We want a ready-built 7-inch FPV quadcopter for pilots who fly far and carry things: an action camera one day, a small load the next. They bring their own battery, handset and goggles. It has to lift 1.5 kg of payload on top of a 0.9 kg six-cell pack (22.2 V, XT60 connector), and still pull at least two and a half times its full flying weight, or it won't recover from a dive. Keep the bare aircraft under 650 g. It's flown outdoors in dry weather, and with propellers on it must drop into a case 460 x 400 mm inside.

Pilots swap parts, so stay with what they can buy: flight boards on the 30.5 mm M3 square, motors on four M3 holes on a 19 mm circle, and a 19 mm wide camera with M2 side holes. They want to set that camera by hand anywhere from level to 35 degrees up. The action camera has the usual foot with two 3 mm tabs and an M5 cross bolt. Video is analog 5.8 GHz, control is ExpressLRS on 868/915 MHz. Blades must stay clear of each other and of everything else at full throttle.

These things get crashed. If one corner of the frame breaks, the pilot should replace just that corner at the field, with hand tools and no soldering. We expect to sell about 10,000 a year. Parts and assembly should land near 200 dollars, and motors and electronics will eat most of that, so the frame has to be cheap: I'd like all its structural pieces together under 15 dollars. How and where things get made is up to you.

## Design

**What the lift asks of each rotor**

At the mass limit the aircraft flies at 0.65 + 0.9 + 1.5 = 3.05 kg, or 30 N. Two and a half times that is 75 N, so each rotor must give about 19 N. Hovering takes 7.5 N each. The pack and payload put (0.9 + 1.5) x 9.81 = 24 N on the frame, more in a pull-out.

**Where the rotors stand**

A square layout is the obvious one. With 177.8 mm propellers and a small gap, the motors would stand 184 mm apart both ways. The discs would then come within 3 mm of the centreline, and a nose and tail up to 39 mm wide would lie under them, blocking air and putting blades close in front of the camera.

I set the motors 192 mm apart from front to rear and 232 mm across. The side gap between discs becomes 232 - 177.8 = 54 mm, so the body lies between them. The blade circles cover 410 x 370 mm, which fits the case. Front and rear tips pass 14.2 mm apart at rest. With 184 mm between motors they would pass 6.2 mm apart, and bending and play could use all of that.

**Frame: flat plates and four loose arms**

A moulded one-piece frame would suit the volume, but one broken corner would scrap it all. A one-piece routed plate has the same fault and wastes sheet between its arms. I use four identical flat arms, turned over for the opposite hand and clamped between a 3 mm bottom plate and a 3 mm middle plate. Eight 24 mm aluminium standoffs carry a 2.5 mm top plate.

The cost aim settles the sheet. Woven carbon laminate is about eight times stiffer but costs several times as much, and the plates and arms are most of the frame. I choose phenolic laminate. It also neither conducts nor shadows the antennas. All these pieces are routed flat, so inside corners carry radii that small cutters can reach.

**Arms: strong enough, but soft**

An arm is 6 mm thick and tapers from 11 to 9 mm wide. I size it for 21 N. At the neck, 95.5 mm from the motor, the stress is 21 x 95.5 / (11 x 6² / 6) = 30 MPa, against roughly 100 MPa for such laminate. That is one steady pull; fatigue from throttle bursts has to be tested before release.

Stiffness is the harder matter. At 7 GPa and an average width of 10 mm (I = 180 mm⁴), the end rises 21 x 110³ / (3 x 7000 x 180) = 7.4 mm and tilts 0.101 rad. The blades run 28 mm above the arm's mid-plane, so front and rear tips close by 2 x 28 x 0.101 x sin 31.8° = 3.0 mm, leaving 11.2 mm.

Play at the root takes more. The root and standoff screws are only 10 to 15 mm apart, too short a base to hold the arm's angle. Each root therefore runs on as a tongue under the boards, with a third screw 26.5 mm from the standoff screw at the rear and 33.5 mm at the front. The arm's root holes are 3.1 mm.

**Motors and propellers**

I buy 2812 outrunners of 1150 rpm/V and three-blade 7 x 3.7 propellers, both balanced, and drive directly. I estimate 21 N at 19,200 rpm for 0.24 N m. The motor gives 0.26 N m at peak, a thin margin of 8%, and the torque figure is hopeful for so small a propeller: 390 W ideal / 483 W = 81% efficiency, where about 60% is usual. At 60%, 21 N takes 0.32 N m, and the motor's peak gives only 17 N. Hover at 7.5 N needs 0.32 x 7.5 / 21 = 0.11 N m against 0.13 lasting. Unloaded speed is 1150 x 22.2 = 25,500 rpm, which leaves voltage for the winding's losses. The motor's own ball bearings carry the thrust. The windings are open to the propeller's air, which dry-weather use allows.

**The 24 mm bay**

The boards stack on silicone grommets, which keep frame vibration from the inertial sensor. The stack screws end 2 mm under the top plate, which sets the bay's height. Both boards are FR4, placed and reflowed. The lower one drives all four motors, and a tab behind the upper board carries its battery pads where a soldering iron reaches them.

At peak the motors draw 4 x 31 = 124 A, allowed for 3 s. The flight controller holds the mean to the plug's 60 A. I estimate 32 A for a loaded hover.

**Nose, tail and feet**

Two 2.5 mm side plates hold the camera. Its upper screws are the pivot and its lower ones run in curved slots, giving 0 to 40 degrees; tightening all four holds the angle. The side plates stand 0.08 mm higher than the standoffs, so the top plate clamps them.

The action-camera fork is printed in PETG on its flat underside, without support. It needs no tool and can change with the cameras pilots bring. Its gaps are 3.2 mm, and a pocket keeps the M5 nut from turning.

Two pieces must be soft and are moulded in TPU, which suits the volume. The tail holder stretches over two standoffs and grips the receiver and the control antenna, and carries the video socket. A guard under each motor is the landing foot; aluminium spacers in it let the motor screws clamp hard.

**Wires**

Three 18 AWG leads run along each arm under a sawn PVC channel, rise in a loop of slack and pass a cable tie. The loop's bends have a radius of 5.5 mm, or 2.4 wire diameters: tight, but the wires don't move in use. The 12 AWG battery leads are tied to the rear standoffs, which take a pull on the plug. They pass 2.4 mm under the top plate, leaving room for battery straps.

**Assembly and a broken arm**

Nuts are pressed into the middle plate, and the arms are clamped on a pin jig. Guards and motors follow, then the tail, the transmitter and the lower board with its heat sink glued on. All heavy soldering is done while that board lies open. The upper board, camera and top plate close the body, and propellers go on last.

To change an arm, the pilot undoes twelve bottom-plate screws and four motor screws, all with one 2 mm key (and pliers on any standoff that turns with its screw), then cuts a tie and peels off the cover and the taped wires. The motor stays soldered, and the boards stay in place.

**Check against the brief**

- Bare mass under 650 g: likely but not shown, at about 625 g. The drawn pieces come to 577 g, and I add 48 g for wires, solder and the parts on the boards; to be weighed.
- Payload 1.5 kg with a 0.9 kg pack, at 2.5 times flying weight: missed, 4 x 17 N / 29.7 N = 2.3, in bursts of 3 s; thrust to be tested. The motors must give 0.32 N m at peak, which is 21 N at 60% and leaves a tenth for that guess. A 1150 rpm/V size with 3 mm more stator on the same 19 mm circle would give 0.26 x 15 / 12 = 0.325 N m, but I estimate that it adds 13 g a motor, 52 g in all, and only 25 g are left. It has to be worked out where another 27 g can be saved, and the lower board must bear 39 A a motor, the plug and its leads 4 x 39 = 156 A. The model below has none of this, and it can't be released without it.
- Case 460 x 400 mm: met, 410 x 370 mm.
- Camera from level to 35 degrees: met, 0 to 40. Tilted up, the lens stands ahead of its side plates and can be hit; the plates' noses must be drawn longer to guard it.
- 30.5 mm boards, 19 mm motor circle, 19 mm camera, action-camera foot, XT60 and analog 5.8 GHz video: met.
- ExpressLRS on 868/915 MHz: the receiver covers both bands, but the control antenna is made for 915 MHz, so range at 868 MHz is to be tested.
- Outdoors in dry weather: met; motors and boards are open, so it isn't for rain.
- Blade clearance: met by estimate for the aircraft itself, to be tested, since the arms are soft. At full thrust bending takes 3.0 mm of the gap between tips, blade stretch and root play about 2.5 mm, and screws off centre in their nuts up to 2 mm, which leaves 14.2 - 3.0 - 2.5 - 2 = 6.7 mm. With 184 mm between motors nothing would be left. The control antenna lies more than 5 mm under the rear blades at rest, and their tips dip by 88.9 x 0.101 - 7.4 = 1.6 mm at most. Beside the body the discs close to 54.2 - 2 x 28 x 0.101 x cos 31.8° = 49.4 mm, less play, round a top plate 38.6 mm wide. Pack and payload aren't in the model: their greatest width, and a hold for the free plug, have to be settled.
- One corner replaced without soldering: met by the layout, though the other three arms come loose with the bottom plate, so the blade gaps must be checked again afterwards.
- 10,000 a year: routing, moulding and bought units suit it. Printing the fork is slow, and a mould may prove cheaper.
- 200 dollars, with 15 for the frame: not shown; pieces and assembly have to be priced before release. Phenolic sheet, one arm shape for all corners and stock motors serve it.

The soft arms have a first mode that I estimate near 31 Hz, so the aircraft needs a gentle flight tune, still to be proven in the air, and they'll break in crashes that carbon would survive. Whether the saving is worth that is an open question to the buyer. If the clearance test or the tune fails, the same outlines can be cut from carbon, at the expense of the cost aim. Bare, the lower board would overheat at full current in still air, so an aluminium heat sink is glued under it. There are 2.5 mm between board and arm screws; the heat sink is 1 mm thick and stays 1.5 mm clear of them. Whether so thin a plate is enough must be shown by a heat run before release. There is no fuse or switch, so the plug is the only isolator. The flight controller is therefore set to keep the motors dead after plugging in until the handset arms them.

design.py (build123d, millimetres) builds the pieces and their assembly, and ends with product, the parts list, where each made piece names the folder of its shop programs. Its other words: bodies: what moves as one, the first standing still; joins: how the copies of a body hold; joints: a tree, each at 0 in the pose drawn; holds_by: the pair that keeps a setting, or hand, or load; flexible: thin and springy; stops: copies that meet at the end of a range; cables: drawn only; order: each copy with the way it comes from, and how far; show: about six seconds of the product at work; in_place: wound, tied or threaded where it sits; carries: the load of its use; yearly: how many are made in a year; spec: the ratings, loads, sizes and flows of such a product; drives: what moves each axis; tools: tool points with their payload; balances: it walks, flies, swims or balances; tolerances: datums, sizes and fits that matter, by piece. Part 1 of 2:

FILE: design.py
"""7-inch FPV quadcopter: frame of plates routed from laminate, four 2812 outrunners, two-board stack. The nose points to -y."""
import math

from build123d import *


# ---------------------------------------------------------------- frame
MOTOR_X, MOTOR_Y = 116, 96
ARM_ANGLE = 31.8
QUADRANTS = [(-1, -1), (1, -1), (1, 1), (-1, 1)]  # front right, front left, rear left, rear right
ARM_T, PLATE_T = 6, 3  # laminate of the arms, and of the middle and bottom plates that clamp them
TOP_T = CHEEK_T = LIP_T = 2.5
POST_D, POST_H = 6, 24
ARM_Z = 8  # underside of the arms, on their guards
DECK_Z = ARM_Z + ARM_T  # motors and middle plate stand here
FLOOR_Z = DECK_Z + PLATE_T
ROOF_Z = FLOOR_Z + POST_H
TOP_Z = ROOF_Z + TOP_T
M2_CLEAR, M3_CLEAR = 2.2, 3.2
NUT_HOLE, NUT_KNURL, NUT_D, NUT_H = 4.2, 4.26, 5.6, 1.5  # M3 broaching nut; the teeth of its knurl cut into the laminate and are drawn plain
CSK_D, CSK_HOLE, TOP_SCREW_L = 6, 3.4, 8  # DIN 7991 M3: the countersink takes 1.3 of the plate's 2.5
M3_CLOSE = 3.1  # the root screws set each arm's angle
STACK_Y, STACK_PITCH = -3.5, 30.5  # the 30.5 mm M3 square of flight stacks
POST_X, POST_SPAN, TAIL_Y = 9.75, 69, 85
NOSE_X, NOSE_Y = 15.5, -71.5
FRONT_POST_Y, REAR_POST_Y = STACK_Y - POST_SPAN / 2, STACK_Y + POST_SPAN / 2
ROOT_NUT = (19, 26)
TONGUE_NUT = (9.5, 4.5)  # each root runs on as a tongue under the stack; the screw at its end keeps the arm from swinging
VTX_Y, VTX_PITCH = 63.5, 20  # the 20 mm M2 square of video transmitters


def pair(x, y):
    return [(-x, y), (x, y)]


def square(pitch, y=0):
    return [(sx * pitch / 2, y + sy * pitch / 2) for sx, sy in QUADRANTS]


NOSE_POSTS, TAIL_POSTS = pair(NOSE_X, NOSE_Y), pair(POST_X, TAIL_Y)
FRONT_POSTS, REAR_POSTS = pair(POST_X, FRONT_POST_Y), pair(POST_X, REAR_POST_Y)
ROOT_NUTS = [(sx * x, sy * y) for x, y in (ROOT_NUT, TONGUE_NUT) for sx, sy in QUADRANTS]
STACK_HOLES, VTX_HOLES = square(STACK_PITCH, STACK_Y), square(VTX_PITCH, VTX_Y)

# Outlines are corners (x, y, radius); of a symmetric one, the half at +x.
TOP_EDGE = [(6.5, -74.5, 4), (9.5, -79, 2), (15.5, -79, 4), (19.3, -73, 5), (19.3, -69, 4), (14.3, -62, 4), (14.3, -45, 2), (16.6, -42.5, 2), (16.6, -37, 2), (14.3, -34.5, 2),
            (14.3, 23.5, 2), (16.6, 26, 2), (16.6, 35, 2), (14.3, 38, 2), (14.3, 56, 10), (13.4, 64, 10), (13.4, 71, 10), (14.8, 78, 8), (14.8, 86.5, 4), (10.5, 90.8, 3), (5.4, 90.3, 1.5), (5.4, 81.3, 2.5)]
CHEVRON = [(1.9, 0, 1.5), (5.9, 3.2, 0.9), (5.9, 5.7, 0.9), (4.2, 5.7, 0.9), (1.4, 3, 1.5)]
CHEVRON_FIRST, CHEVRON_PITCH = 8.6, 8
RING_R, RING_W, RING_ANGLE = 8.3, 2.3, 50
CROSS_Y = 51  # middle of the X pattern
CROSS_DART = [(0, 5.2, 0.9), (9, 17.6, 0.8), (0, 13.4, 9)]
CROSS_BOW = [(0, -2, 1), (3.6, -6.6, 0.8), (3.6, 6.6, 0.8), (0, 2, 1)]
CROSS_SLOT = [(6.2, -8.7, 0.9), (8.6, -11.8, 0.8), (8.6, 12.6, 0.8), (6.2, 9.5, 0.9)]
TAIL_HOLE_Y, TAIL_HOLE_D = 73.7, 7.3
NOSE_EDGE = [(6.5, -84, 3), (10, -88.5, 2.5), (15.5, -84.5, 8), (19.5, -75.5, 10), (19.5, -68, 5)]
ROOT_EDGE = [(20, 18, 6), (26.5, 31, 1.5), (19, 44, 2)]  # from the waist round one arm root
MIDDLE_TAIL = [(15.5, 46, 2), (15.5, 59, 2), (18, 62, 2), (18, 73, 10), (15.5, 85, 4), (13.5, 90.5, 3)]
MIDDLE_NECK = [(14.5, -61, 4), (14.5, -46, 2)]
MIDDLE_WINDOWS = [(-55, 10, 16), (STACK_Y, 10, 16), (65, 10, 20)]  # y, width, length
TIE_HOLES = pair(15.25, 70)
BOTTOM_WINDOWS = [(STACK_Y, 10, 16)]
REAR_LIP_EDGE = [(14, 78, 3), (15, 86, 4), (12.5, 93, 3), (5, 93, 2), (3, 90, 2)]
WINDOW_R = 4.5

# arm: x along it with the motor at 0
ARM_EDGE = [(-109, 8, 2), (-99, 8, 4), (-95.5, 5.5, 8), (-15, 4.5, 6), (-9, 11.2, 3), (-4, 11.2, 2), (0, 9.2, 3), (4, 11.2, 2)]
ARM_TIP = [(10, 11.2, 3), (25.3, 3.6, 5)]
ARM_ROOT = [(17, 43, 3), (5, 43, 3), (1.5, 18, 8), (5, 0.5, 4), (15, 0.5, 3.5), (11.5, 11, 4), (11.5, 22.2, 3), (22.5, 22.2, 3)]  # in the frame's coordinates
ARM_WINDOW = [(12, 4.2, 1.6), (20.5, 0, 1.6), (12, -4.2, 1.6)]
MOTOR_PCD, SHAFT_HOLE = 19, 8  # four M3 on the 19 mm circle of 28 mm motors
GUARD_FLOOR, GUARD_WALL, GUARD_PLAY, GUARD_FROM, GUARD_DRAFT = 3.2, 1.6, 0.15, 8, 1
LIMITER_D, LIMITER_L, LIMITER_HOLE = 4.5, 3, 4.3  # captive in the guard; the motor screws clamp through them and end 1 under the winding
FOOT_X, FOOT_L, FOOT_W = 17, 6, 10
COVER_FROM, COVER_L, COVER_W, COVER_H, COVER_WALL, COVER_BEVEL = -93, 67, 8.8, 4.5, 0.6, 1.4  # open underneath: it is laid over the three leads
SLEEVE_L, SLEEVE_WALL = 9, 0.3  # it reaches the bell, and lies 2 under its rim
PHASE_D = 2.3  # 18 AWG silicone wire
PHASE_Z = DECK_Z + SLEEVE_WALL + PHASE_D / 2
# The leads' slack arches up out of the cover and down to the tie: radius of its bends; slope at the cover's mouth, steepest rise and steepest fall; how far the three fan out
HUMP_R, HUMP_MOUTH, HUMP_RISE, HUMP_FALL, HUMP_SPREAD = 5.5, 34, 66, 42, 1.2
(RISE_L, RISE_H), (FALL_L, FALL_H) = [(2 * HUMP_R * math.sin(a), 2 * HUMP_R * (1 - math.cos(a))) for a in map(math.radians, (HUMP_RISE, HUMP_FALL))]
HUMP_X, HUMP_Z = COVER_FROM + HUMP_R * math.sin(math.radians(HUMP_MOUTH)) - RISE_L, PHASE_Z + RISE_H  # its crest
PHASE_TIE_Z = HUMP_Z - FALL_H
TIE_X, TIE_W, TIE_T = -107, 2.5, 1

# camera bay
CAMERA_W, CAMERA_Y, CAMERA_Z, CAMERA_TILT = 19, -77, FLOOR_Z + POST_H / 2, 12  # 19 mm micro camera, M2 side holes
CAMERA_HOLES, TILT_RANGE = (0, -5), 40  # the upper screws are the pivot; the lower run in slots
CAMERA_FRONT, CAMERA_BACK, LENS_D, LENS_L = 4, 6.5, 14, 12.5
CHEEK_X = (CAMERA_W + CHEEK_T) / 2
CHEEK_H = POST_H + 0.08  # higher than the standoffs, so that the top plate clamps it
TAB_L, TAB_H, TAB_RELIEF, TAB_PLAY, SLOT_RELIEF = 8, 2.2, 2.4, 0.1, 1.6
LOWER_TAB_Y, UPPER_TAB_Y = -72, -63
CHEEK_BACK = -54
CHEEK_NOSE = [(-79.5, CHEEK_H, 2), (-90, 14, 5), (-90, 5.5, 5), (-86.5, 0, 1.5)]
CHEEK_WINDOW = (-62, POST_H / 2, 7, 11)  # y, z, length, height

# action-camera mount: GoPro fork, 3.2 gaps, M5 bolt
MOUNT_T = 2.5
MOUNT_EDGE = [(6, -74, 5), (9.5, -79.5, 2), (15.5, -79.5, 4), (19.3, -73, 5), (19.3, -68.5, 4), (14.8, -62, 3), (14.8, -45, 2), (17.5, -41.5, 2), (17.5, -37, 2), (15, -34, 2),
              (6, -34, 1), (4, -39.8, 2)]
LUG_Y, LUG_Z, LUG_R, LUG_FRONT, LUG_BACK = -59.5, 13, 7.5, -69, -51.7
LUG_MID, LUG_GAP, LUG_OUT, LUG_HOLE, LUG_FILLET = 3, 3.2, 4.8, 5.3, 1
LUG_NUT_AF, LUG_NUT_DEPTH = 8.2, 2.5  # takes the M5 nut of the thumbscrew and keeps it from turning

# tail holder: origin between the tail standoffs, on the middle plate
HOLDER_SLEEVE_D, HOLDER_BORE = 10, 5.8  # the sleeves stretch over the standoffs
HOLDER_W, HOLDER_L, HOLDER_H, HOLDER_WALL, HOLDER_DRAFT = 30, 27, 19, 2.4, 1
HOLDER_KNOB, KNOB_CORE = (13, 19, 7), 3.2  # x, y, diameter; cored from below
SADDLE_FROM, SADDLE_TO = 11, POST_H - 4  # heights of the bridge between the sleeves: the battery leads lie on it, the signal leads pass under it
TRAY_FROM, TRAY_T, RX_Y, RIB_T, RIB_H, RIB_GRIP = 3.5, 1.6, 12.5, 1.6, 2.8, 0.2  # the receiver's tray and the two ribs that grip it
BLOCK_W, BLOCK_FACE, BLOCK_FROM = 26, 15, 26
DOOR_W, DOOR_FROM = 9.5, 22  # the hood is hollow and open below; the socket goes in by a door in its front wall
SMA_Y, SMA_Z, SMA_ANGLE = 37.3, 19.4, 45
SMA_D, SMA_PITCH, SMA_AF, SMA_L, SMA_NUT_T, SMA_HEX_T, SMA_GRIP = 6.35, 0.706, 8, 10, 1.8, 2, 5  # SMA, 1/4-36 UNS
SMA_HOLE, SMA_HOLE_FLAT = 6.5, 2.8  # with a flat at each side the hole needs no slide
WHIP_L, WHIP_D, CAP_D, CAP_L = 48, 3.8, 12.5, 14
DIPOLE_Y, DIPOLE_Z, DIPOLE_SPAN, DIPOLE_HUB, DIPOLE_HUB_L = 12.5, 12.5, 137, 5, 37
DIPOLE_HOLE = 4.7  # grips the hub, and stretches to let its lead through
DIPOLE_WIRE, DIPOLE_TIP, DIPOLE_TIP_L = 1.6, 3.4, 14

# ---------------------------------------------------------------- motor, a stock 2812 outrunner: z from its mounting face
STATOR_D, STATOR_H, STATOR_Z, STATOR_BORE, SLOTS = 28, 12, 5.2, 13, 12
YOKE_D, TOOTH_W, SHOE_T, SLOT_GAP, END_TURN, AIR_GAP = 15.4, 1.8, 0.8, 1.8, 1.2, 0.2
BELL_D, RING_Z, RING_TOP, RING_TAPER = 33.4, 5, 14.8, (0.8, 2)  # the ring's lower edge draws in: by how much, over what height
MAGNETS, MAGNET_T, MAGNET_GAP = 14, 1.3, 1
BASE_D, BASE_T, SHOULDER_D, SCALLOP_R, SCALLOP_D = 26, 3.5, 14.6, 13.2, 10
TUBE_TOP, SHAFT_PLAY, RETAINER_D, RETAINER_T = 16.5, 0.05, 7, 1.2  # bearings and end screw are drawn as a plain journal and a head
SHAFT_D, SHAFT_BORE, SHAFT_TOP = 5, 2.5, 35
SEAT_D, SEAT_Z, THREAD_Z = 12.6, 22, 25
CAP_HUB_D, CAP_NECK_Z, SPOKE_T = 9, 21.6, 1.2
CAP_SHOULDER = (13.6, 19.7)  # radius and height at which the sloping spokes run into the round shoulder
SPOKES, SPOKE_W, VENT_IN, VENT_OUT, VENT_R = 6, 1.3, 6.8, 15, 1.2
BREAK = 0.3  # lead-in chamfers

# ---------------------------------------------------------------- propeller, a stock 7 x 3.7 x 3: z from its seat
PROP_D, BLADES, HUB_D, HUB_H, HUB_BORE, HUB_DRAFT = 177.8, 3, 13.4, 6.5, 5.05, 0.6
HUB_POCKET_R, HUB_POCKET_D, HUB_POCKET_H = 4.4, 1.6, 4
# radius, leading edge, trailing edge, height of each, thickness; the root flares into the hub
BLADE = [(3, 5.5, -5.5, 3.8, 2.2, 5.2), (7, 5.6, -5.2, 4.4, 1.7, 4.2), (12, 7.3, -5.6, 5.6, 1.1, 3.1), (18, 10.0, -6.7, 6.7, 0.75, 2.5), (25, 11.5, -7.2, 7.2, 0.65, 2.15),
         (32, 12.2, -7.2, 7.4, 0.65, 1.9), (39, 12.4, -6.8, 7.1, 0.7, 1.7), (46, 12.3, -6.2, 6.6, 0.8, 1.55), (53, 11.9, -5.6, 5.9, 1.0, 1.4), (60, 11.3, -4.9, 5.3, 1.3, 1.25),
         (67, 10.4, -4.2, 4.8, 1.5, 1.1), (74, 9.3, -3.5, 4.3, 1.7, 0.95), (81, 7.9, -2.7, 3.9, 1.9, 0.8), (89.5, 5.8, -1.7, 3.4, 2.1, 0.6)]
AEROFOIL = [(0.015, 0.35), (0.06, 0.64), (0.15, 0.89), (0.3, 1), (0.5, 0.88), (0.75, 0.53), (1, 0)]  # share of the thickness along the chord, from the round nose
TAIL_T, CAMBER, TIP_R = 0.25, 0.04, 5
PROP_ANGLES = [84.3, 88.8, 16, 39.1]
PROP_NUT_H = 5.8

# ---------------------------------------------------------------- electronics
BOARD_T, BOARD_R, BOARD_HOLE = 1.6, 2.5, 4
ESC_W, ESC_L, FC_W = 43, 41, 37
GROMMET_D, GROMMET_FLANGE = 5.8, 3
GROMMET_H = BOARD_T + 2 * GROMMET_FLANGE
ESC_Z = FLOOR_Z + NUT_H + GROMMET_FLANGE
FC_Z = ESC_Z + GROMMET_H
PHASE_PAD_X, PHASE_PAD_PITCH = 19.6, 4.1
SUPPLY_TAB_W, SUPPLY_TAB_END = 19, 26  # the battery pads lie behind the flight controller, where a soldering iron reaches them
SUPPLY_PAD_X, SUPPLY_PAD_Y = 3.7, 23
BEAD_D = 3  # the solder on the end of each motor lead
SINK_W, SINK_L, SINK_T = 40, 23, 1  # under the speed controller, between its grommets and 1.5 above the arm screws
FC_HARNESS_X, FC_CAMERA_X, FC_REAR_X, SOCKET_H = -4, 6.5, 7.5, 1.5
CAN_D, CAN_L, CAN_Y, CAN_LEG, CAN_STUB, CAN_PITCH = 10, 20, 25, 0.8, 1.5, 5
CAN_Z, CAN_PAD_X, CAN_PAD_Y, CAN_HOLE, CAN_LEAD_D = FLOOR_Z + CAN_D / 2, 3.7, 16, 1.3, 1.6  # two limp leads, through the board from below, leave it free on its grommets
VTX_W, VTX_L, VTX_H, VTX_SPACER = 28, 32, 10.5, 3
RX_W, RX_L, RX_H = 11, 18, 3.5
LEAD_D, SIGNAL_D = 4.2, 0.8  # 12 and 30 AWG silicone wire
LEAD_X, LEAD_SPREAD, LEAD_Z = LEAD_D / 2 + 0.1, 6.5, ROOF_Z - 4.5  # in the notch; apart over the fan, 4 above it and 2.4 under the top plate for the pack's straps
LEAD_TIE_X, LEAD_TIE_Z, LEAD_CLIMB = POST_X - (POST_D + LEAD_D) / 2 + 0.1, ROOF_Z - 7, 30  # each lead is tied to a rear standoff, which takes a pull on the plug
PLUG_W, PLUG_T, PLUG_L, PLUG_PITCH, PLUG_COVER_L = 15.6, 8, 14.5, 7.2, 9.5  # XT60
PLUG_TOOTH_X, PLUG_TOOTH_W, PLUG_TOOTH_H, PLUG_RIDGE_Z = 4, 5, 1.6, 3
PLUG = Plane(origin=(5.3, 113.5, 71.5), x_dir=(0.97, -0.15, -0.17), z_dir=(0.23, 0.64, 0.73))


# ---------------------------------------------------------------- sketch helpers
def outline(corners):
    """A face through corners (x, y, radius), each rounded with its radius."""
    turns = []
    for before, corner, after in zip([corners[-1], *corners], corners, [*corners[1:], corners[0]]):
        at, radius = Vector(*corner[:2]), corner[2]
        back, ahead = (Vector(*before[:2]) - at).normalized(), (Vector(*after[:2]) - at).normalized()
        half = math.radians(back.get_angle(ahead)) / 2
        reach = radius / math.tan(half)
        turns.append((at + back * reach, at + (back + ahead).normalized() * (radius / math.sin(half) - radius), at + ahead * reach))
    edges = []
    for (start, middle, end), (onward, *_) in zip(turns, [*turns[1:], turns[0]]):
        if (end - start).length > 1e-6:
            edges.append(Edge.make_three_point_arc(start, middle, end))
        if (onward - end).length > 1e-6:
            edges.append(Edge.make_line(end, onward))
    face = Face(Wire(edges))
    return face if face.normal_at().Z > 0 else -face


def flip_x(corners):
    return [(-x, y, r) for x, y, r in reversed(corners)]


def flip_y(corners):
    return [(x, -y, r) for x, y, r in reversed(corners)]


def symmetric(half):
    return outline(half + [c for c in flip_x(half) if c[0]])


def section(points):
    """The half section (radius, z) of a turned piece."""
    return Face(Wire.make_polygon([(r, 0, z) for r, z in points]))


def holes(places, d):
    return [Face(Wire.make_circle(d / 2)).moved(Location(p)) for p in places]


def arm_place(sx, sy, z=DECK_Z):
    """The motor's axis, with x outward along its arm."""
    return Location((sx * MOTOR_X, sy * MOTOR_Y, z), math.degrees(math.atan2(sy * math.tan(math.radians(ARM_ANGLE)), sx)))


def on_arm(x, y):
    """A place in the frame as seen from the rear left arm."""
    p = (arm_place(1, 1).inverse() * Location((x, y))).position
    return p.X, p.Y


def tab_slots(y):
    """Snug on the tabs of the camera plates, with a relief for the cutter in each corner."""
    side, end, r = (CHEEK_T + TAB_PLAY) / 2, (TAB_L + TAB_PLAY) / 2, SLOT_RELIEF / 2
    corner = [(side, end - 2 * r, 0.3), (side + r + 0.3, end - 2 * r, r), (side + r + 0.3, end, r)]
    return [symmetric(flip_y(corner) + corner).moved(Location(p)) for p in pair(CHEEK_X, y)]


MOTOR_HOLES = square(MOTOR_PCD / math.sqrt(2))
ARM_HOLES = [on_arm(*ROOT_NUT), on_arm(*TONGUE_NUT), on_arm(POST_X, -FRONT_POST_Y), on_arm(POST_X, REAR_POST_Y)]  # one arm serves front and rear


# ---------------------------------------------------------------- frame pieces
def ring_slots():
    reach = 2 * RING_R
    with BuildSketch() as sketch:
        Circle(RING_R + RING_W / 2)
        Circle(RING_R - RING_W / 2, mode=Mode.SUBTRACT)
        with PolarLocations(0, 2):
            Polygon((0, 0), *pair(-reach / math.tan(math.radians(RING_ANGLE)), reach), align=None, mode=Mode.SUBTRACT)
        fillet(sketch.vertices().filter_by(lambda v: abs(v.Y) > 1), 0.8)
    return sketch.sketch


def make_top_plate():
    arcs = ring_slots()
    with BuildPart() as plate:
        with BuildSketch():
            add(symmetric(TOP_EDGE))
            with Locations((0, STACK_Y)):
                add(arcs, mode=Mode.SUBTRACT)
                with PolarLocations(0, 2), Locations(*[(0, CHEVRON_FIRST + k * CHEVRON_PITCH) for k in range(3)]):
                    add(symmetric(CHEVRON), mode=Mode.SUBTRACT)
            with Locations((0, CROSS_Y)):
                add([symmetric(CROSS_DART), symmetric(flip_y(CROSS_DART)), symmetric(CROSS_BOW), outline(CROSS_SLOT), outline(flip_x(CROSS_SLOT))], mode=Mode.SUBTRACT)
            add(holes([(0, TAIL_HOLE_Y)], TAIL_HOLE_D) + holes(NOSE_POSTS + FRONT_POSTS, M3_CLEAR) + tab_slots(UPPER_TAB_Y), mode=Mode.SUBTRACT)
        extrude(amount=TOP_T)
        with Locations(Plane.XY.offset(TOP_T)), Locations(*REAR_POSTS, *TAIL_POSTS):
            CounterSinkHole(CSK_HOLE / 2, CSK_D / 2, counter_sink_angle=90)
    return plate.part


def make_middle_plate():
    with BuildPart() as plate:
        with BuildSketch():
            add(symmetric(NOSE_EDGE + MIDDLE_NECK + flip_y(ROOT_EDGE) + ROOT_EDGE + MIDDLE_TAIL))
            for y, width, length in MIDDLE_WINDOWS:
                with Locations((0, y)):
                    RectangleRounded(width, length, WINDOW_R, mode=Mode.SUBTRACT)
            add(holes(NOSE_POSTS + TAIL_POSTS, M3_CLEAR) + holes(FRONT_POSTS + REAR_POSTS, M3_CLOSE) + holes(ROOT_NUTS + STACK_HOLES, NUT_HOLE), mode=Mode.SUBTRACT)
            add(holes(VTX_HOLES + TIE_HOLES, M2_CLEAR) + tab_slots(LOWER_TAB_Y), mode=Mode.SUBTRACT)
        extrude(amount=PLATE_T)
    return plate.part


def make_bottom_plate():
    with BuildPart() as plate:
        with BuildSketch():
            add(symmetric(flip_y(ROOT_EDGE) + ROOT_EDGE))
            for y, width, length in BOTTOM_WINDOWS:
                with Locations((0, y)):
                    RectangleRounded(width, length, WINDOW_R, mode=Mode.SUBTRACT)
            add(holes(ROOT_NUTS + FRONT_POSTS + REAR_POSTS + STACK_HOLES, M3_CLEAR), mode=Mode.SUBTRACT)  # the key reaches the stack screws from below
        extrude(amount=PLATE_T)
    return plate.part


def make_front_lip():
    with BuildPart() as lip:
        with BuildSketch():
            add(symmetric(NOSE_EDGE + [(15, -63, 3)]))
            add(holes(NOSE_POSTS, M3_CLEAR), mode=Mode.SUBTRACT)
            with Locations((0, NOSE_Y - 2)):
                RectangleRounded(16, 11, WINDOW_R, mode=Mode.SUBTRACT)
        extrude(amount=LIP_T)
    return lip.part


def make_rear_lip():
    with BuildPart() as lip:
        with BuildSketch():
            add(symmetric(REAR_LIP_EDGE))
            add(holes(TAIL_POSTS, M3_CLEAR), mode=Mode.SUBTRACT)
        extrude(amount=LIP_T)
    return lip.part


def make_arm():
    root = [(*on_arm(x, y), r) for x, y, r in ARM_ROOT]
    side = ARM_EDGE + ARM_TIP
    with BuildPart() as arm:
        with BuildSketch():
            add(outline(side[1:] + flip_y(side) + root[::-1]))
            add([outline(ARM_WINDOW), *holes(ARM_HOLES, M3_CLOSE), *holes(MOTOR_HOLES, M3_CLEAR), *holes([(0, 0)], SHAFT_HOLE)], mode=Mode.SUBTRACT)
        extrude(amount=ARM_T)
    return arm.part


def tab(y, z, way):
    """Corners of a tab on the edge at z, with a relief on each side for the cutter; way: 1 up, -1 down."""
    a, b, r = y - TAB_L / 2, y + TAB_L / 2, TAB_RELIEF / 2 - 0.1
    deep, high = z - way * (r + 0.4), z + way * TAB_H
    return [(a - TAB_RELIEF, z, 0.3), (a - TAB_RELIEF, deep, r), (a, deep, r), (a, high, 0.4), (b, high, 0.4), (b, deep, r), (b + TAB_RELIEF, deep, r), (b + TAB_RELIEF, z, 0.3)]


def make_camera_plate():
    """Lies flat: x is the frame's y, y the height over the middle plate."""
    y, z, length, height = CHEEK_WINDOW
    with BuildPart() as plate:
        with BuildSketch():
            add(outline(CHEEK_NOSE + tab(LOWER_TAB_Y, 0, -1) + [(CHEEK_BACK, 0, 1.5), (CHEEK_BACK, CHEEK_H, 1)] + tab(UPPER_TAB_Y, CHEEK_H, 1)[::-1]))
            add(holes([(CAMERA_Y, CHEEK_H / 2)], M2_CLEAR), mode=Mode.SUBTRACT)
            SlotArc(Edge.make_circle(-CAMERA_HOLES[1], start_angle=271 - TILT_RANGE, end_angle=269).moved(Location((CAMERA_Y, CHEEK_H / 2))), M2_CLEAR, mode=Mode.SUBTRACT)
            with Locations((y, z)):
                RectangleRounded(length, height, 3, mode=Mode.SUBTRACT)
        extrude(amount=CHEEK_T)
    return plate.part


def make_arm_guard():
    """Origin on the arm's underside, at the motor's axis."""
    pad = ARM_EDGE[4:] + ARM_TIP
    pad = outline([(-12, 6, 3)] + [(x, y, min(r, 5)) for x, y, r in pad] + flip_y(pad) + [(-12, -6, 3)])
    with BuildPart() as guard:
        with BuildSketch() as rim:
            add(pad)
            offset(amount=GUARD_PLAY + GUARD_WALL)
            split(bisect_by=Plane.YZ.offset(GUARD_FROM))
        extrude(amount=ARM_T - 0.5, taper=GUARD_DRAFT / 2)
        with BuildSketch():
            add(pad)
            offset(amount=GUARD_PLAY)
        extrude(amount=ARM_T, taper=-GUARD_DRAFT / 2, mode=Mode.SUBTRACT)
        with BuildSketch():
            add([pad, rim.sketch.face()])
            add(holes(MOTOR_HOLES, LIMITER_HOLE) + holes([(0, 0)], SHAFT_HOLE), mode=Mode.SUBTRACT)
        extrude(amount=-GUARD_FLOOR)
        with BuildSketch(Plane.XY.offset(-GUARD_FLOOR)), Locations((FOOT_X, 0)):
            SlotOverall(FOOT_W, FOOT_L, rotation=90)
        extrude(amount=GUARD_FLOOR - ARM_Z, taper=8)
    return guard.part


def cover_section():
    """Corners (y, z) of the channel, from one foot over the outside and back along the inside."""
    def arch(inset):
        half, top, bevel = COVER_W / 2 - inset, COVER_H - inset, COVER_BEVEL - 0.6 * inset
        return [(half, 0), (half, top - bevel), (half - bevel, top), (bevel - half, top), (-half, top - bevel), (-half, 0)]
    return arch(0) + arch(COVER_WALL)[::-1]


def make_wire_cover():
    with BuildPart() as cover:
        with BuildSketch(Plane.YZ):
            Polygon(*cover_section(), align=None)
        extrude(amount=COVER_L)
    return cover.part


def make_camera_mount():
    side, lean = LUG_MID / 2 + LUG_GAP, math.atan2(LUG_Y - LUG_R - LUG_FRONT, LUG_Z - MOUNT_T)
    with BuildPart() as mount:
        for places, thickness in ([(0, LUG_Y)], LUG_MID), (pair(side + LUG_OUT / 2, LUG_Y), LUG_OUT):
            with BuildSketch(Plane.XY.offset(MOUNT_T)), Locations(*places):
                Rectangle(thickness, 4 * LUG_R)
            extrude(amount=LUG_Z + LUG_R)
        with BuildSketch(Plane.YZ):
            Polygon((LUG_FRONT, MOUNT_T), (LUG_BACK, MOUNT_T), (LUG_Y + LUG_R, LUG_Z), (LUG_Y - LUG_R * math.cos(lean), LUG_Z + LUG_R * math.sin(lean)), align=None)
            with Locations((LUG_Y, LUG_Z)):
                Circle(LUG_R)
                Circle(LUG_HOLE / 2, mode=Mode.SUBTRACT)
        extrude(amount=2 * (side + LUG_OUT), both=True, mode=Mode.INTERSECT)
        with BuildSketch():
            add(symmetric(MOUNT_EDGE))
            add(holes(NOSE_POSTS + FRONT_POSTS, M3_CLEAR), mode=Mode.SUBTRACT)
        extrude(amount=MOUNT_T)
        fillet([edge for wire in mount.faces().filter_by(Plane.XY).group_by(Axis.Z)[1][0].inner_wires() for edge in wire.edges().filter_by(GeomType.LINE)], LUG_FILLET)
        with Locations((0, LUG_Y + LUG_R / 2 + 0.5, MOUNT_T + 1)):  # sill between the lugs
            Box(2 * side, LUG_R - 2, 2)
        with BuildSketch(Plane.YZ.offset(side + LUG_OUT - LUG_NUT_DEPTH)), Locations((LUG_Y, LUG_Z)):
            RegularPolygon(LUG_NUT_AF / 2, 6, major_radius=False, rotation=30)  # a corner upward, so that it prints without support
        extrude(amount=LUG_OUT, mode=Mode.SUBTRACT)
    return mount.part


SMA_PLANE = Plane(origin=(0, SMA_Y, SMA_Z), x_dir=(1, 0, 0), z_dir=(0, math.cos(math.radians(SMA_ANGLE)), math.sin(math.radians(SMA_ANGLE))))
HOOD_ROOF = Plane(origin=SMA_PLANE.from_local_coords((0, -BLOCK_FACE / 2)), x_dir=(1, 0, 0), z_dir=-SMA_PLANE.y_dir)


def hood(front, width, inset=0, draft=HOLDER_DRAFT):
    """The block that carries the SMA socket; with an inset, a hollow in it."""
    back = SMA_PLANE.from_local_coords((0, BLOCK_FACE / 2)).Y - inset
    with BuildPart() as block:
        with BuildSketch(), Locations((0, (front + back) / 2)):
            Rectangle(width, back - front)
        extrude(amount=SMA_Z + BLOCK_FACE / 2, taper=draft)
        for face in SMA_PLANE, HOOD_ROOF:
            split(bisect_by=face.offset(-inset), keep=Keep.BOTTOM)
    return block.part


def make_tail_holder():
    outside, knobs = hood(BLOCK_FROM, BLOCK_W), pair(*HOLDER_KNOB[:2])
    hollows = [hood(HOLDER_L, BLOCK_W - 2 * HOLDER_WALL, HOLDER_WALL), hood(DOOR_FROM, DOOR_W, HOLDER_WALL)]
    with BuildPart() as holder:
        with BuildSketch(), Locations((0, HOLDER_L / 2)):
            Rectangle(HOLDER_W, HOLDER_L)
        extrude(amount=HOLDER_H, taper=HOLDER_DRAFT)
        with BuildSketch():  # the leads and the pigtail run between the cheeks
            Rectangle(HOLDER_W - 2 * HOLDER_WALL, 2 * (HOLDER_L - HOLDER_WALL))
        extrude(amount=HOLDER_H, taper=-HOLDER_DRAFT, mode=Mode.SUBTRACT)
        for places, d, height in (knobs, HOLDER_KNOB[2], HOLDER_H), (pair(POST_X, 0), HOLDER_SLEEVE_D, POST_H):
            with BuildSketch(), Locations(*places):
                Circle(d / 2)
            extrude(amount=height, taper=HOLDER_DRAFT)
        with BuildSketch(Plane.XY.offset(SADDLE_FROM)):
            Rectangle(2 * POST_X, HOLDER_WALL)
        extrude(amount=SADDLE_TO - SADDLE_FROM, taper=HOLDER_DRAFT)
        with BuildSketch(), Locations((0, (TRAY_FROM + BLOCK_FROM) / 2)):
            Rectangle(HOLDER_W - HOLDER_WALL, BLOCK_FROM - TRAY_FROM)
        extrude(amount=TRAY_T)
        add(outside)
        add(hollows, mode=Mode.SUBTRACT)
        with BuildSketch(Plane.XY.offset(TRAY_T)), Locations(*pair((RX_W + RIB_T) / 2 - RIB_GRIP, RX_Y)):
            RectangleRounded(RIB_T, RX_L / 2, 0.5)
        extrude(amount=RIB_H)
        with BuildSketch(SMA_PLANE.offset(-HOLDER_WALL)), Locations(*pair((SMA_AF + RIB_T) / 2 + 0.1, 1.5)):  # keep the socket from turning
            Rectangle(RIB_T, BLOCK_FACE)
        extrude(amount=-SMA_HEX_T)
        with BuildSketch(), Locations(*knobs):
            Circle(KNOB_CORE / 2)
        extrude(amount=HOLDER_H - HOLDER_WALL, taper=HOLDER_DRAFT, mode=Mode.SUBTRACT)
        with BuildSketch(), Locations(*pair(POST_X, 0)):
            Circle(HOLDER_BORE / 2)
        extrude(amount=POST_H, mode=Mode.SUBTRACT)
        chamfer(holder.edges().filter_by(GeomType.CIRCLE).filter_by(lambda e: abs(e.radius - HOLDER_BORE / 2) < 0.01).group_by(Axis.Z)[0], 2 * BREAK)
        with BuildSketch(Plane.YZ), Locations((DIPOLE_Y, DIPOLE_Z)):
            Circle(DIPOLE_HOLE / 2)
        extrude(amount=HOLDER_W, both=True, mode=Mode.SUBTRACT)
        with BuildSketch(SMA_PLANE):
            Circle(SMA_HOLE / 2)
            Rectangle(SMA_HOLE, SMA_HOLE_FLAT)
        extrude(amount=-HOLDER_WALL, mode=Mode.SUBTRACT)
    return holder.part


# ---------------------------------------------------------------- motor, bought whole and balanced
def make_motor_base():
    bore, tube = (SHAFT_D + SHAFT_PLAY) / 2, STATOR_BORE / 2
    with BuildPart() as base:
        revolve(section([(bore, 0), (BASE_D / 2, 0), (BASE_D / 2, BASE_T), (SHOULDER_D / 2, BASE_T), (SHOULDER_D / 2, STATOR_Z), (tube, STATOR_Z), (tube, TUBE_TOP), (bore, TUBE_TOP)]))
        with BuildSketch():
            with PolarLocations(SCALLOP_R, 4):  # air and the three leads pass here
                Circle(SCALLOP_D / 2)
            add(holes(MOTOR_HOLES, 3))  # M3
        extrude(amount=BASE_T, mode=Mode.SUBTRACT)
    return base.part


def vents():
    with BuildSketch() as sketch:
        Circle(VENT_OUT)
        Circle(VENT_IN, mode=Mode.SUBTRACT)
        with PolarLocations(VENT_OUT, SPOKES):
            Rectangle(2 * VENT_OUT, SPOKE_W, mode=Mode.SUBTRACT)
        fillet(sketch.vertices(), VENT_R)
    return sketch.sketch


def make_bell_cap():
    """A dome of thin spokes on a hub; its rim closes over the magnets and stands on the flux ring."""
    bore, hub, seat, foot, (knee, high) = SHAFT_D / 2, CAP_HUB_D / 2, SEAT_D / 2, TUBE_TOP + SHAFT_PLAY, CAP_SHOULDER
    lining, over = STATOR_D / 2 + AIR_GAP + MAGNET_T, STATOR_Z + STATOR_H
    with BuildPart() as cap:
        with BuildSketch(Plane.XZ):
            with BuildLine():
                Polyline((BELL_D / 2, RING_TOP), (lining, RING_TOP), (lining, over), (knee, high - SPOKE_T), (hub, CAP_NECK_Z - 2 * SPOKE_T), (hub, foot), (bore, foot), (bore, SEAT_Z),
                         (seat, SEAT_Z), (seat, CAP_NECK_Z), CAP_SHOULDER)
                TangentArc((BELL_D / 2, RING_TOP), CAP_SHOULDER, tangent=(0, 1))
            make_face()
        revolve()
        extrude(vents(), amount=SEAT_Z, mode=Mode.SUBTRACT)
    return cap.part


def make_flux_ring():
    face, (narrow, rise) = STATOR_D / 2 + AIR_GAP, RING_TAPER
    with BuildPart() as ring:  # drawn as one with its magnets
        with BuildSketch(Plane.XY.offset(STATOR_Z)):
            Circle(face + MAGNET_T)
            Circle(face, mode=Mode.SUBTRACT)
            with PolarLocations(face, MAGNETS):
                Rectangle(4 * MAGNET_T, MAGNET_GAP, mode=Mode.SUBTRACT)
        extrude(amount=STATOR_H)
        revolve(section([(face + MAGNET_T, RING_Z), (BELL_D / 2 - narrow, RING_Z), (BELL_D / 2, RING_Z + rise), (BELL_D / 2, RING_TOP), (face + MAGNET_T, RING_TOP)]))
    return ring.part


def make_motor_shaft():
    r, head, bore = SHAFT_D / 2, RETAINER_D / 2, SHAFT_BORE / 2
    with BuildPart() as shaft:
        revolve(section([(0, -RETAINER_T), (head, -RETAINER_T), (head, -SHAFT_PLAY), (r, -SHAFT_PLAY), (r, SHAFT_TOP - 0.5), (r - 0.5, SHAFT_TOP), (bore, SHAFT_TOP), (bore, SEAT_Z), (0, SEAT_Z)]))
    return shaft.part


def make_stator_core():
    with BuildPart() as core:
        with BuildSketch(Plane.XY.offset(STATOR_Z)):
            Circle(STATOR_D / 2)
            Circle(STATOR_D / 2 - SHOE_T, mode=Mode.SUBTRACT)
            with PolarLocations(STATOR_D / 2, SLOTS, 180 / SLOTS):
                Rectangle(4, SLOT_GAP, mode=Mode.SUBTRACT)
            with PolarLocations((STATOR_D - SHOE_T) / 4, SLOTS):
                Rectangle((STATOR_D - SHOE_T) / 2, TOOTH_W)
            Circle(YOKE_D / 2)
            Circle(STATOR_BORE / 2, mode=Mode.SUBTRACT)
        extrude(amount=STATOR_H)
    return core.part


def make_stator_winding():
    inner, outer, middle = YOKE_D / 2 + 0.2, STATOR_D / 2 - SHOE_T - 0.4, STATOR_Z + STATOR_H / 2
    with BuildPart() as coil:
        for r, width in (inner, 3.9), (outer, 5.6):
            with BuildSketch(Plane.YZ.offset(r)), Locations((0, middle)):
                RectangleRounded(width, STATOR_H + 2 * END_TURN, 1.6)
        loft()
        with Locations((inner, 0, middle)):
            Box(STATOR_D, TOOTH_W, STATOR_H, mode=Mode.SUBTRACT)
    with BuildPart() as winding:
        with PolarLocations(0, SLOTS):
            add(coil.part)
        with BuildSketch(Plane.XY.offset(STATOR_Z - 1)):  # the wires that cross from coil to coil
            Circle(inner + 0.8)
            Circle(inner - 0.3, mode=Mode.SUBTRACT)
        extrude(amount=0.7)
    return winding.part


# ---------------------------------------------------------------- propellers, bought balanced
def camber_point(row, s, hand):
    """A point on the blade's middle surface; s runs from 0 at the leading edge to 1 at the trailing edge."""
    r, lead, trail, high, low, _ = row
    return Vector(r, hand * (lead + (trail - lead) * s), high + (low - high) * s + 4 * CAMBER * (lead - trail) * s * (1 - s))


def blade_section(row, hand):
    upper, lower = ([camber_point(row, s, hand) + Vector(0, 0, way * (row[5] * t + TAIL_T * s ** 4) / 2) for s, t in AEROFOIL] for way in (1, -1))
    along = [math.sqrt(s) for s, _ in AEROFOIL]
    skin = Edge.make_spline([*lower[::-1], camber_point(row, 0, hand), *upper], parameters=[*(-u for u in along[::-1]), 0, *along])
    return Face(Wire([skin, Edge.make_line(upper[-1], lower[-1])]))


def make_propeller(hand):
    """hand 1 turns anticlockwise seen from above, -1 clockwise."""
    tip = PROP_D / 2
    with BuildPart() as blade:
        loft([blade_section(row, hand) for row in BLADE])
        with BuildSketch(Plane.XY.offset(-1)):  # the tip, rounded at its leading corner
            add(outline([(0, -20 * hand, 0), (tip, -20 * hand, 0), (tip, 5 * hand, TIP_R), (tip - 20, 19 * hand, 0), (0, 19 * hand, 0)]))
        extrude(amount=2 * HUB_H, mode=Mode.INTERSECT)
    with BuildPart() as propeller:
        with BuildSketch():
            Circle(HUB_D / 2)
        extrude(amount=HUB_H, taper=HUB_DRAFT)
        with PolarLocations(0, BLADES):
            add(blade.part)
        with BuildSketch():
            Circle(HUB_BORE / 2)  # 5 mm propeller seat
        extrude(amount=HUB_H, taper=-HUB_DRAFT, mode=Mode.SUBTRACT)
        with BuildSketch(Plane.XY.offset(HUB_H)), PolarLocations(HUB_POCKET_R, 2 * BLADES, 30):
            Circle(HUB_POCKET_D / 2)
        extrude(amount=-HUB_POCKET_H, taper=1, mode=Mode.SUBTRACT)
    return propeller.part


def make_propeller_ccw():
    return make_propeller(1)


def make_propeller_cw():
    return make_propeller(-1)


# ---------------------------------------------------------------- boards
def make_board(width, length, tab=()):
    x, y = width / 2, length / 2
    with BuildPart() as board:
        with BuildSketch():
            add(symmetric([(x, -y, BOARD_R), (x, y, BOARD_R), *tab]))
            add(holes(square(STACK_PITCH), BOARD_HOLE), mode=Mode.SUBTRACT)
        extrude(amount=BOARD_T)
    return board.part


def make_speed_controller():
    return make_board(ESC_W, ESC_L, [(SUPPLY_TAB_W / 2 + 2, ESC_L / 2, 1.5), (SUPPLY_TAB_W / 2, SUPPLY_TAB_END, BOARD_R)])


def make_flight_controller():
    return make_board(FC_W, FC_W)


def make_heat_sink():
    """Origin on its top, which is glued to the speed controller."""
    with BuildPart() as sink:
        Box(SINK_W, SINK_L, SINK_T, align=(Align.CENTER, Align.CENTER, Align.MAX))
    return sink.part


# ---------------------------------------------------------------- bought parts
def make_turned(profile):
    with BuildPart() as part:
        revolve(section(profile))
    return part.part


def make_tube(outer, inner, height):
    return make_turned([(inner / 2, 0), (outer / 2, 0), (outer / 2, height), (inner / 2, height)])


def make_screw(d, length, head, key):
    """head: its half section, from the shank to the axis; key: across the flats of its socket."""
    top = head[-1][1]
    with BuildPart() as screw:
        revolve(section([(0, -length), (0.38 * d, -length), (d / 2, 0.12 * d - length), *head]))
        with BuildSketch(Plane.XY.offset(top)):
            RegularPolygon(key / 2, 6, major_radius=False)
        extrude(amount=-0.4 * d, mode=Mode.SUBTRACT)
    return screw.part


def make_cap_screw(d, length):
    r, key = {2: (1.9, 1.5), 3: (2.75, 2.5)}[d]
    return make_screw(d, length, [(d / 2, 0), (r, 0), (r, 0.9 * d), (0.91 * r, d), (0, d)], key)


def make_button_screw(length):
    return make_screw(3, length, [(1.5, 0), (2.85, 0), (2.85, 0.25), (2.6, 0.66), (2, 1.25), (1.2, 1.65), (0, 1.65)], 2)


def make_countersunk_screw(length):
    return make_screw(3, length, [(1.5, 1.5 - CSK_D / 2), (CSK_D / 2, 0), (0, 0)], 2)


def make_standoff():
    r = POST_D / 2
    return make_turned([(1.5, BREAK), (1.5 + BREAK, 0), (r - 0.2, 0), (r, 0.2), (r, POST_H - 0.2), (r - 0.2, POST_H), (1.5 + BREAK, POST_H), (1.5, POST_H - BREAK)])


def make_nut(d, flats, hexagon, height, flange=0):
    with BuildPart() as nut:
        with BuildSketch():
            RegularPolygon(flats / 2, 6, major_radius=False)
        extrude(amount=hexagon)
        if height > hexagon:  # the collar round the nylon insert
            revolve(section([(0, hexagon), (0.47 * flats, hexagon), (0.47 * flats, height - 0.6), (0.4 * flats, height), (0, height)]))
        if flange:
            revolve(section([(0, 0), (flange / 2, 0), (flange / 2, 0.8), (flats / 2 - 0.2, 1.6), (0, 1.6)]))
        Hole(d / 2)
    return nut.part


def make_press_nut():
    return make_turned([(1.5, -NUT_H), (NUT_KNURL / 2 - BREAK, -NUT_H), (NUT_KNURL / 2, BREAK - NUT_H), (NUT_KNURL / 2, 0), (NUT_D / 2, 0), (NUT_D / 2, NUT_H), (1.5, NUT_H)])


def make_grommet():
    bore, neck, r = 1.55, BOARD_HOLE / 2, GROMMET_D / 2
    return make_turned([(bore, 0), (r - 0.5, 0), (r, 0.5), (r, GROMMET_FLANGE), (neck, GROMMET_FLANGE), (neck, GROMMET_FLANGE + BOARD_T), (r, GROMMET_FLANGE + BOARD_T), (r, GROMMET_H - 0.5),
                        (r - 0.5, GROMMET_H), (bore, GROMMET_H)])


def make_camera():
    """Origin on the tilt axis; it looks along -y."""
    with BuildPart() as camera:
        with Locations((0, (CAMERA_BACK - CAMERA_FRONT) / 2)):
            Box(CAMERA_W, CAMERA_FRONT + CAMERA_BACK, CAMERA_W)
        chamfer(camera.edges().filter_by(Axis.X), 1.2)
        r, front = LENS_D / 2, LENS_L
        lens = [(0, CAMERA_FRONT), (r, CAMERA_FRONT), (r, 6), (r - 1, 6), (r - 1, front - 5), (r, front - 4.5), (r, front - 0.6), (r - 0.6, front), (3.8, front), (3.4, front - 0.6), (0, front - 0.6)]
        revolve(Plane.XZ * section(lens), Axis.Y)
        for x in -1, 1:
            with Locations(Plane.YZ.offset(x * (CAMERA_W / 2 - 2))), Locations(*[(0, z) for z in CAMERA_HOLES]):
                Cylinder(1, 4, mode=Mode.SUBTRACT)  # M2
    return camera.part


def make_camera_lens():
    with BuildPart() as lens:
        with BuildSketch(Plane.XY):
            with BuildLine():
                Polyline((0, -LENS_L - 0.4), (0, 0.6 - LENS_L), (3.3, 0.6 - LENS_L))
                RadiusArc((3.3, 0.6 - LENS_L), (0, -LENS_L - 0.4), 6)
            make_face()
        revolve(axis=Axis.Y)
    return lens.part


def make_video_transmitter():
    with BuildPart() as unit:
        with BuildSketch():
            RectangleRounded(VTX_W, VTX_L, 2.5)
        extrude(amount=VTX_H)
        with Locations((0, 0, VTX_H)):
            with GridLocations(3, 0, 8, 1):  # fins of the heat sink
                Box(1.6, VTX_L, 7, mode=Mode.SUBTRACT)
            Cylinder(8.5, 7, mode=Mode.SUBTRACT)  # well of the fan
        with Locations((0, 0, VTX_H - 2)):
            Cylinder(3.5, 3)
            with PolarLocations(5.5, 7):
                Box(5, 0.6, 2.4, rotation=(35, 0, 0))
        with Locations(*[(x, y, 2.5) for x, y in square(VTX_PITCH)]):
            Cylinder(1, 5, mode=Mode.SUBTRACT)  # M2
    return unit.part


def make_receiver():
    with BuildPart() as unit:
        Box(RX_W, RX_L, RX_H, align=(Align.CENTER, Align.CENTER, Align.MIN))
        fillet(unit.edges().filter_by(Axis.Y), 1.2)
    return unit.part


def make_capacitor():
    """Axis along y; its legs point to -y, cut short for the leads."""
    r = CAN_D / 2
    with BuildPart() as can:
        revolve(Plane.XZ.rotated((0, 0, 180)) * section([(0, 0), (r - 0.5, 0), (r, 0.5), (r, 2), (r - 0.5, 2.6), (r, 3.2), (r, CAN_L - 0.5), (r - 0.5, CAN_L), (0, CAN_L)]), Axis.Y)
        with BuildSketch(Plane.XZ), Locations(*pair(CAN_PITCH / 2, 0)):
            Circle(CAN_LEG / 2)
        extrude(amount=CAN_STUB)
    return can.part

def plug_section(width, thickness, cut):
    return outline([(-width / 2, -thickness / 2, 0.4), (width / 2 - cut, -thickness / 2, 0.4), (width / 2, cut - thickness / 2, 0.4), (width / 2, thickness / 2 - cut, 0.4),
                    (width / 2 - cut, thickness / 2, 0.4), (-width / 2, thickness / 2, 0.4)])


def plug_teeth(z):
    """The two vees by which the plug's body keys into its cover."""
    return [Plane.XZ * Face(Wire.make_polygon([(x - PLUG_TOOTH_W / 2, z), (x, z - PLUG_TOOTH_H), (x + PLUG_TOOTH_W / 2, z)])) for x, _ in pair(PLUG_TOOTH_X, 0)]


def make_battery_plug():
    with BuildPart() as plug:
        extrude(plug_teeth(0), amount=PLUG_T, both=True)
        extrude(plug_section(PLUG_W, PLUG_T, 2.2), amount=-PLUG_TOOTH_H, mode=Mode.INTERSECT)
        extrude(plug_section(PLUG_W, PLUG_T, 2.2), amount=PLUG_L)
        with Locations((-0.6, 0, PLUG_RIDGE_Z)):  # a ridge across each face, for the fingers
            Box(PLUG_W - 4, PLUG_T + 0.6, 0.8)
        extrude(Plane.XY.offset(PLUG_L) * plug_section(PLUG_W - 1.8, PLUG_T - 1.8, 1.7), amount=-8, mode=Mode.SUBTRACT)
        with BuildSketch(Plane.XY.offset(-3)), Locations(*pair(PLUG_PITCH / 2, 0)):  # the two pins with their solder cups
            Circle(3.5 / 2)
        extrude(amount=PLUG_L + 2)
    return plug.part


def make_plug_cover():
    with BuildPart() as cover:
        loft([plug_section(PLUG_W - 1.6, PLUG_T - 1, 1.6), Plane.XY.offset(PLUG_COVER_L) * plug_section(PLUG_W, PLUG_T, 2.2)])
        extrude(plug_teeth(PLUG_COVER_L), amount=PLUG_T, both=True, mode=Mode.SUBTRACT)
        with Locations(*pair(PLUG_PITCH / 2, 0)):
            Hole(LEAD_D / 2 + 0.15)
    return cover.part


def make_antenna_socket():
    """Bulkhead end of the pigtail; origin where its hexagon seats."""
    with BuildPart() as socket:
        with BuildSketch():
            RegularPolygon(SMA_AF / 2, 6, major_radius=False, rotation=30)
        extrude(amount=-SMA_HEX_T)
        revolve(section([(0, -7), (1.8, -7), (1.8, -SMA_HEX_T), (SMA_D / 2, -SMA_HEX_T), (SMA_D / 2, SMA_L), (0, SMA_L)]))
    return socket.part


def make_video_antenna():
    """Origin at the mouth of its SMA nut."""
    r, neck = CAP_D / 2, WHIP_L - CAP_L
    with BuildPart() as antenna:
        with BuildSketch():
            RegularPolygon(SMA_AF / 2, 6, major_radius=False)
        extrude(amount=7)
        revolve(section([(0, 7), (2.5, 7), (2.5, 13), (WHIP_D / 2, 13.6), (WHIP_D / 2, neck - 3), (3, neck - 2.5), (3, neck), (r, neck), (r, WHIP_L), (0, WHIP_L)]))
        fillet(antenna.edges().filter_by(GeomType.CIRCLE).group_by(SortBy.RADIUS)[-1], 1.5)
        Cylinder(SMA_D / 2, 2 * SMA_GRIP, mode=Mode.SUBTRACT)
    return antenna.part


def make_t_antenna():
    """Along z, about its middle."""
    hub, end, wire, tip = DIPOLE_HUB_L / 2, DIPOLE_SPAN / 2, DIPOLE_WIRE / 2, DIPOLE_TIP / 2
    half = [(DIPOLE_HUB / 2, hub - 2), (1.4, hub), (wire, hub), (wire, end - DIPOLE_TIP_L), (tip, end - DIPOLE_TIP_L + 1), (tip, end - 1), (wire, end), (0, end)]
    return make_turned([(r, -z) for r, z in half[::-1]] + half)


def make_lead_sleeve():
    """Shrunk on the three leads; origin on the arm's top."""
    with BuildPart() as sleeve:
        with BuildSketch(Plane.YZ), Locations((0, PHASE_D / 2 + SLEEVE_WALL)):
            SlotCenterToCenter(2 * PHASE_D + 0.1, PHASE_D + 2 * SLEEVE_WALL)
            SlotCenterToCenter(2 * PHASE_D + 0.1, PHASE_D, mode=Mode.SUBTRACT)
        extrude(amount=SLEEVE_L)
    return sleeve.part


def make_cable_tie():
    """Drawn shut round the arm's root and the three leads; origin on the arm's top."""
    half, shoulder, crest = ARM_EDGE[0][1], 1.5 * PHASE_D + 0.4, PHASE_TIE_Z - DECK_Z + PHASE_D / 2 + 0.15
    loop = [(half, -ARM_T, 0), (half, 0, 0), (shoulder, crest, 0)]
    with BuildPart() as tie:
        with BuildSketch(Plane.YZ):
            add(symmetric(loop))
            offset(amount=TIE_T)
            add(symmetric(loop), mode=Mode.SUBTRACT)
        extrude(amount=TIE_W / 2, both=True)
        with BuildSketch(Plane(origin=(0, (half + shoulder) / 2, crest / 2), x_dir=(1, 0, 0), z_dir=(0, crest, half - shoulder)).offset(0.2)):  # the ratchet head
            RectangleRounded(4, 4, 1)
        extrude(amount=2.5)
    return tie.part


def make_lead_tie():
    """Drawn shut round a standoff and a battery lead, which cross it aslant; origin on the standoff's axis, the lead toward -x."""
    side = [(POST_D / 2, 5, POST_D / 2), (LEAD_TIE_X - POST_X - LEAD_D / 2, 3, LEAD_D / 2)]
    loop = outline(side + flip_y(side))
    with BuildPart() as tie:
        with BuildSketch():
            add(loop)
            offset(amount=TIE_T)
            add(loop, mode=Mode.SUBTRACT)
        extrude(amount=TIE_W / 2, both=True)
        with BuildSketch(Plane.YZ.offset(POST_D / 2 + 0.2)):  # the ratchet head
            RectangleRounded(4.6, 4.4, 1)
        extrude(amount=3.2)
    return tie.part


# ---------------------------------------------------------------- places
MOTORS = [arm_place(sx, sy) for sx, sy in QUADRANTS]
ROTORS = [Location((sx * MOTOR_X, sy * MOTOR_Y, DECK_Z), angle) for (sx, sy), angle in zip(QUADRANTS, PROP_ANGLES)]
ARMS = [motor * (Pos(Z=-ARM_T) if sx == sy else Rot(X=180)) for motor, (sx, sy) in zip(MOTORS, QUADRANTS)]
TIES = [motor * Pos(TIE_X, 0) * Rot(Z=turn) for motor, turn in zip(MOTORS, (180, 0, 0, 180))]
CAMERA = Pos(0, CAMERA_Y, CAMERA_Z) * Rot(X=-CAMERA_TILT)
HOLDER = Pos(0, TAIL_Y, FLOOR_Z)
SMA = HOLDER * SMA_PLANE.location
RECEIVER = HOLDER * Pos(0, RX_Y, TRAY_T)
LEAD_TIES = [Pos(x, y, LEAD_TIE_Z) * Rot(X=(LEAD_CLIMB - 90) / 2) * Rot(Z=turn) for (x, y), turn in zip(REAR_POSTS, (180, 0))]
PHASE_PADS = [(sx * PHASE_PAD_X, STACK_Y + sy * PHASE_PAD_PITCH * (k + 0.5)) for sx, sy in QUADRANTS for k in range(3)]
UP = Rot(X=180)  # a screw put in from below


def at(places, z):
    return [Pos(x, y, z) for x, y in places]


if __name__ == "__main__":
    arm, guard, cover, sleeve, tie, cheek, post = make_arm(), make_arm_guard(), make_wire_cover(), make_lead_sleeve(), make_cable_tie(), make_camera_plate(), make_standoff()
    base, core, winding, cap, ring, shaft = make_motor_base(), make_stator_core(), make_stator_winding(), make_bell_cap(), make_flux_ring(), make_motor_shaft()
    ccw, cw, prop_nut = make_propeller_ccw(), make_propeller_cw(), make_nut(5, 8, 4.3, PROP_NUT_H, flange=11)
    press_nut, grommet, stack_nut, spacer = make_press_nut(), make_grommet(), make_nut(3, 5.5, 2.4, 4), make_tube(4, 2.2, VTX_SPACER)
    limiter, lead_tie = make_tube(LIMITER_D, M3_CLEAR, LIMITER_L), make_lead_tie()
    button = {length: make_button_screw(length) for length in (12, 14, 25)}
    top_screw, mount_screw, camera_screw, vtx_screw = make_countersunk_screw(TOP_SCREW_L), make_cap_screw(3, 10), make_cap_screw(2, 6), make_cap_screw(2, 10)
    assembly = Compound(children=[
        Pos(Z=DECK_Z) * make_middle_plate(),  # Middle plate-1
        Pos(Z=ARM_Z - PLATE_T) * make_bottom_plate(),  # Bottom plate-1
        Pos(Z=ROOF_Z) * make_top_plate(),  # Top plate-1
        Pos(Z=DECK_Z - LIP_T) * make_front_lip(),  # Front lip plate-1
        Pos(Z=DECK_Z - LIP_T) * make_rear_lip(),  # Rear lip plate-1
        *[place * arm for place in ARMS],  # Arm
        *[Pos(x - CHEEK_T / 2, 0, CAMERA_Z - CHEEK_H / 2) * Plane.YZ.location * cheek for x in (-CHEEK_X, CHEEK_X)],  # Camera plate
        *[place * post for place in at(NOSE_POSTS + FRONT_POSTS + REAR_POSTS + TAIL_POSTS, FLOOR_Z)],  # Standoff
        *[place * press_nut for place in at(ROOT_NUTS + STACK_HOLES, FLOOR_Z)],  # Press nut
        *[place * UP * button[14] for place in at(ROOT_NUTS, ARM_Z - PLATE_T)],  # Arm screw with thread lock
        *[place * UP * button[25] for place in at(FRONT_POSTS + REAR_POSTS, ARM_Z - PLATE_T)],  # Standoff screw with thread lock
        *[place * UP * button[12] for place in at(NOSE_POSTS + TAIL_POSTS, DECK_Z - LIP_T)],  # Lip screw with thread lock
        *[place * top_screw for place in at(REAR_POSTS + TAIL_POSTS, TOP_Z)],  # Top screw with thread lock
        Pos(Z=TOP_Z) * make_camera_mount(),  # Action camera mount-1
        *[place * mount_screw for place in at(NOSE_POSTS + FRONT_POSTS, TOP_Z + MOUNT_T)],  # Mount screw with nylon patch
        *[motor * Pos(Z=-ARM_T) * guard for motor in MOTORS],  # Arm guard
        *[motor * Pos(COVER_FROM, 0) * cover for motor in MOTORS],  # Wire cover
        *[motor * Pos(COVER_FROM + COVER_L + 0.3, 0) * sleeve for motor in MOTORS],  # Lead sleeve
        *[place * tie for place in TIES],  # Cable tie
        *[motor * base for motor in MOTORS],  # Motor base
        *[motor * place * limiter for motor in MOTORS for place in at(MOTOR_HOLES, -ARM_T - LIMITER_L)],  # Guard spacer
        *[motor * place * UP * button[12] for motor in MOTORS for place in at(MOTOR_HOLES, -ARM_T - LIMITER_L)],  # Motor screw with thread lock
        *[motor * core for motor in MOTORS],  # Motor stator
        *[motor * winding for motor in MOTORS],  # Motor winding
        *[rotor * shaft for rotor in ROTORS],  # Motor shaft
        *[rotor * cap for rotor in ROTORS],  # Bell cap
        *[rotor * ring for rotor in ROTORS],  # Rotor flux ring
        *[rotor * Pos(Z=SEAT_Z) * ccw for rotor in ROTORS[0::2]],  # Propeller CCW
        *[rotor * Pos(Z=SEAT_Z) * cw for rotor in ROTORS[1::2]],  # Propeller CW
        *[rotor * Pos(Z=SEAT_Z + HUB_H) * prop_nut for rotor in ROTORS],  # Propeller lock nut
        *[place * UP * button[25] for place in at(STACK_HOLES, DECK_Z)],  # Stack screw with thread lock
        Pos(0, STACK_Y, ESC_Z) * make_speed_controller(),  # Speed controller-1
        Pos(0, STACK_Y, ESC_Z) * make_heat_sink(),  # Heat sink-1
        Pos(0, STACK_Y, FC_Z) * make_flight_controller(),  # Flight controller-1
        *[place * grommet for z in (ESC_Z, FC_Z) for place in at(STACK_HOLES, z - GROMMET_FLANGE)],  # Grommet
        *[place * stack_nut for place in at(STACK_HOLES, FC_Z + BOARD_T + GROMMET_FLANGE)],  # Stack nut
        Pos(0, CAN_Y, CAN_Z) * make_capacitor(),  # Capacitor-1
        *[place * lead_tie for place in LEAD_TIES],  # Battery lead tie
        PLUG.location * Pos(Z=PLUG_COVER_L) * make_battery_plug(),  # Battery plug-1
        PLUG.location * make_plug_cover(),  # Plug cover-1
        CAMERA * make_camera(),  # Camera-1
        CAMERA * make_camera_lens(),  # Camera lens-1
        *[CAMERA * Pos(Z=z) * Rot(Y=turn) * Pos(Z=CAMERA_W / 2 + CHEEK_T) * camera_screw for z in CAMERA_HOLES for turn in (-90, 90)],  # Camera screw with nylon patch
        Pos(0, VTX_Y, FLOOR_Z + VTX_SPACER) * make_video_transmitter(),  # Video transmitter-1
        *[place * spacer for place in at(VTX_HOLES, FLOOR_Z)],  # Transmitter spacer
        *[place * UP * vtx_screw for place in at(VTX_HOLES, DECK_Z)],  # Transmitter screw with thread lock
        RECEIVER * make_receiver(),  # Radio receiver-1
        HOLDER * make_tail_holder(),  # Tail antenna holder-1
        SMA * Pos(Z=-HOLDER_WALL) * make_antenna_socket(),  # Antenna socket-1
        SMA * make_nut(SMA_D, SMA_AF, SMA_NUT_T, SMA_NUT_T),  # Antenna socket nut-1
        SMA * Pos(Z=SMA_L - HOLDER_WALL - SMA_GRIP) * make_video_antenna(),  # Video antenna-1
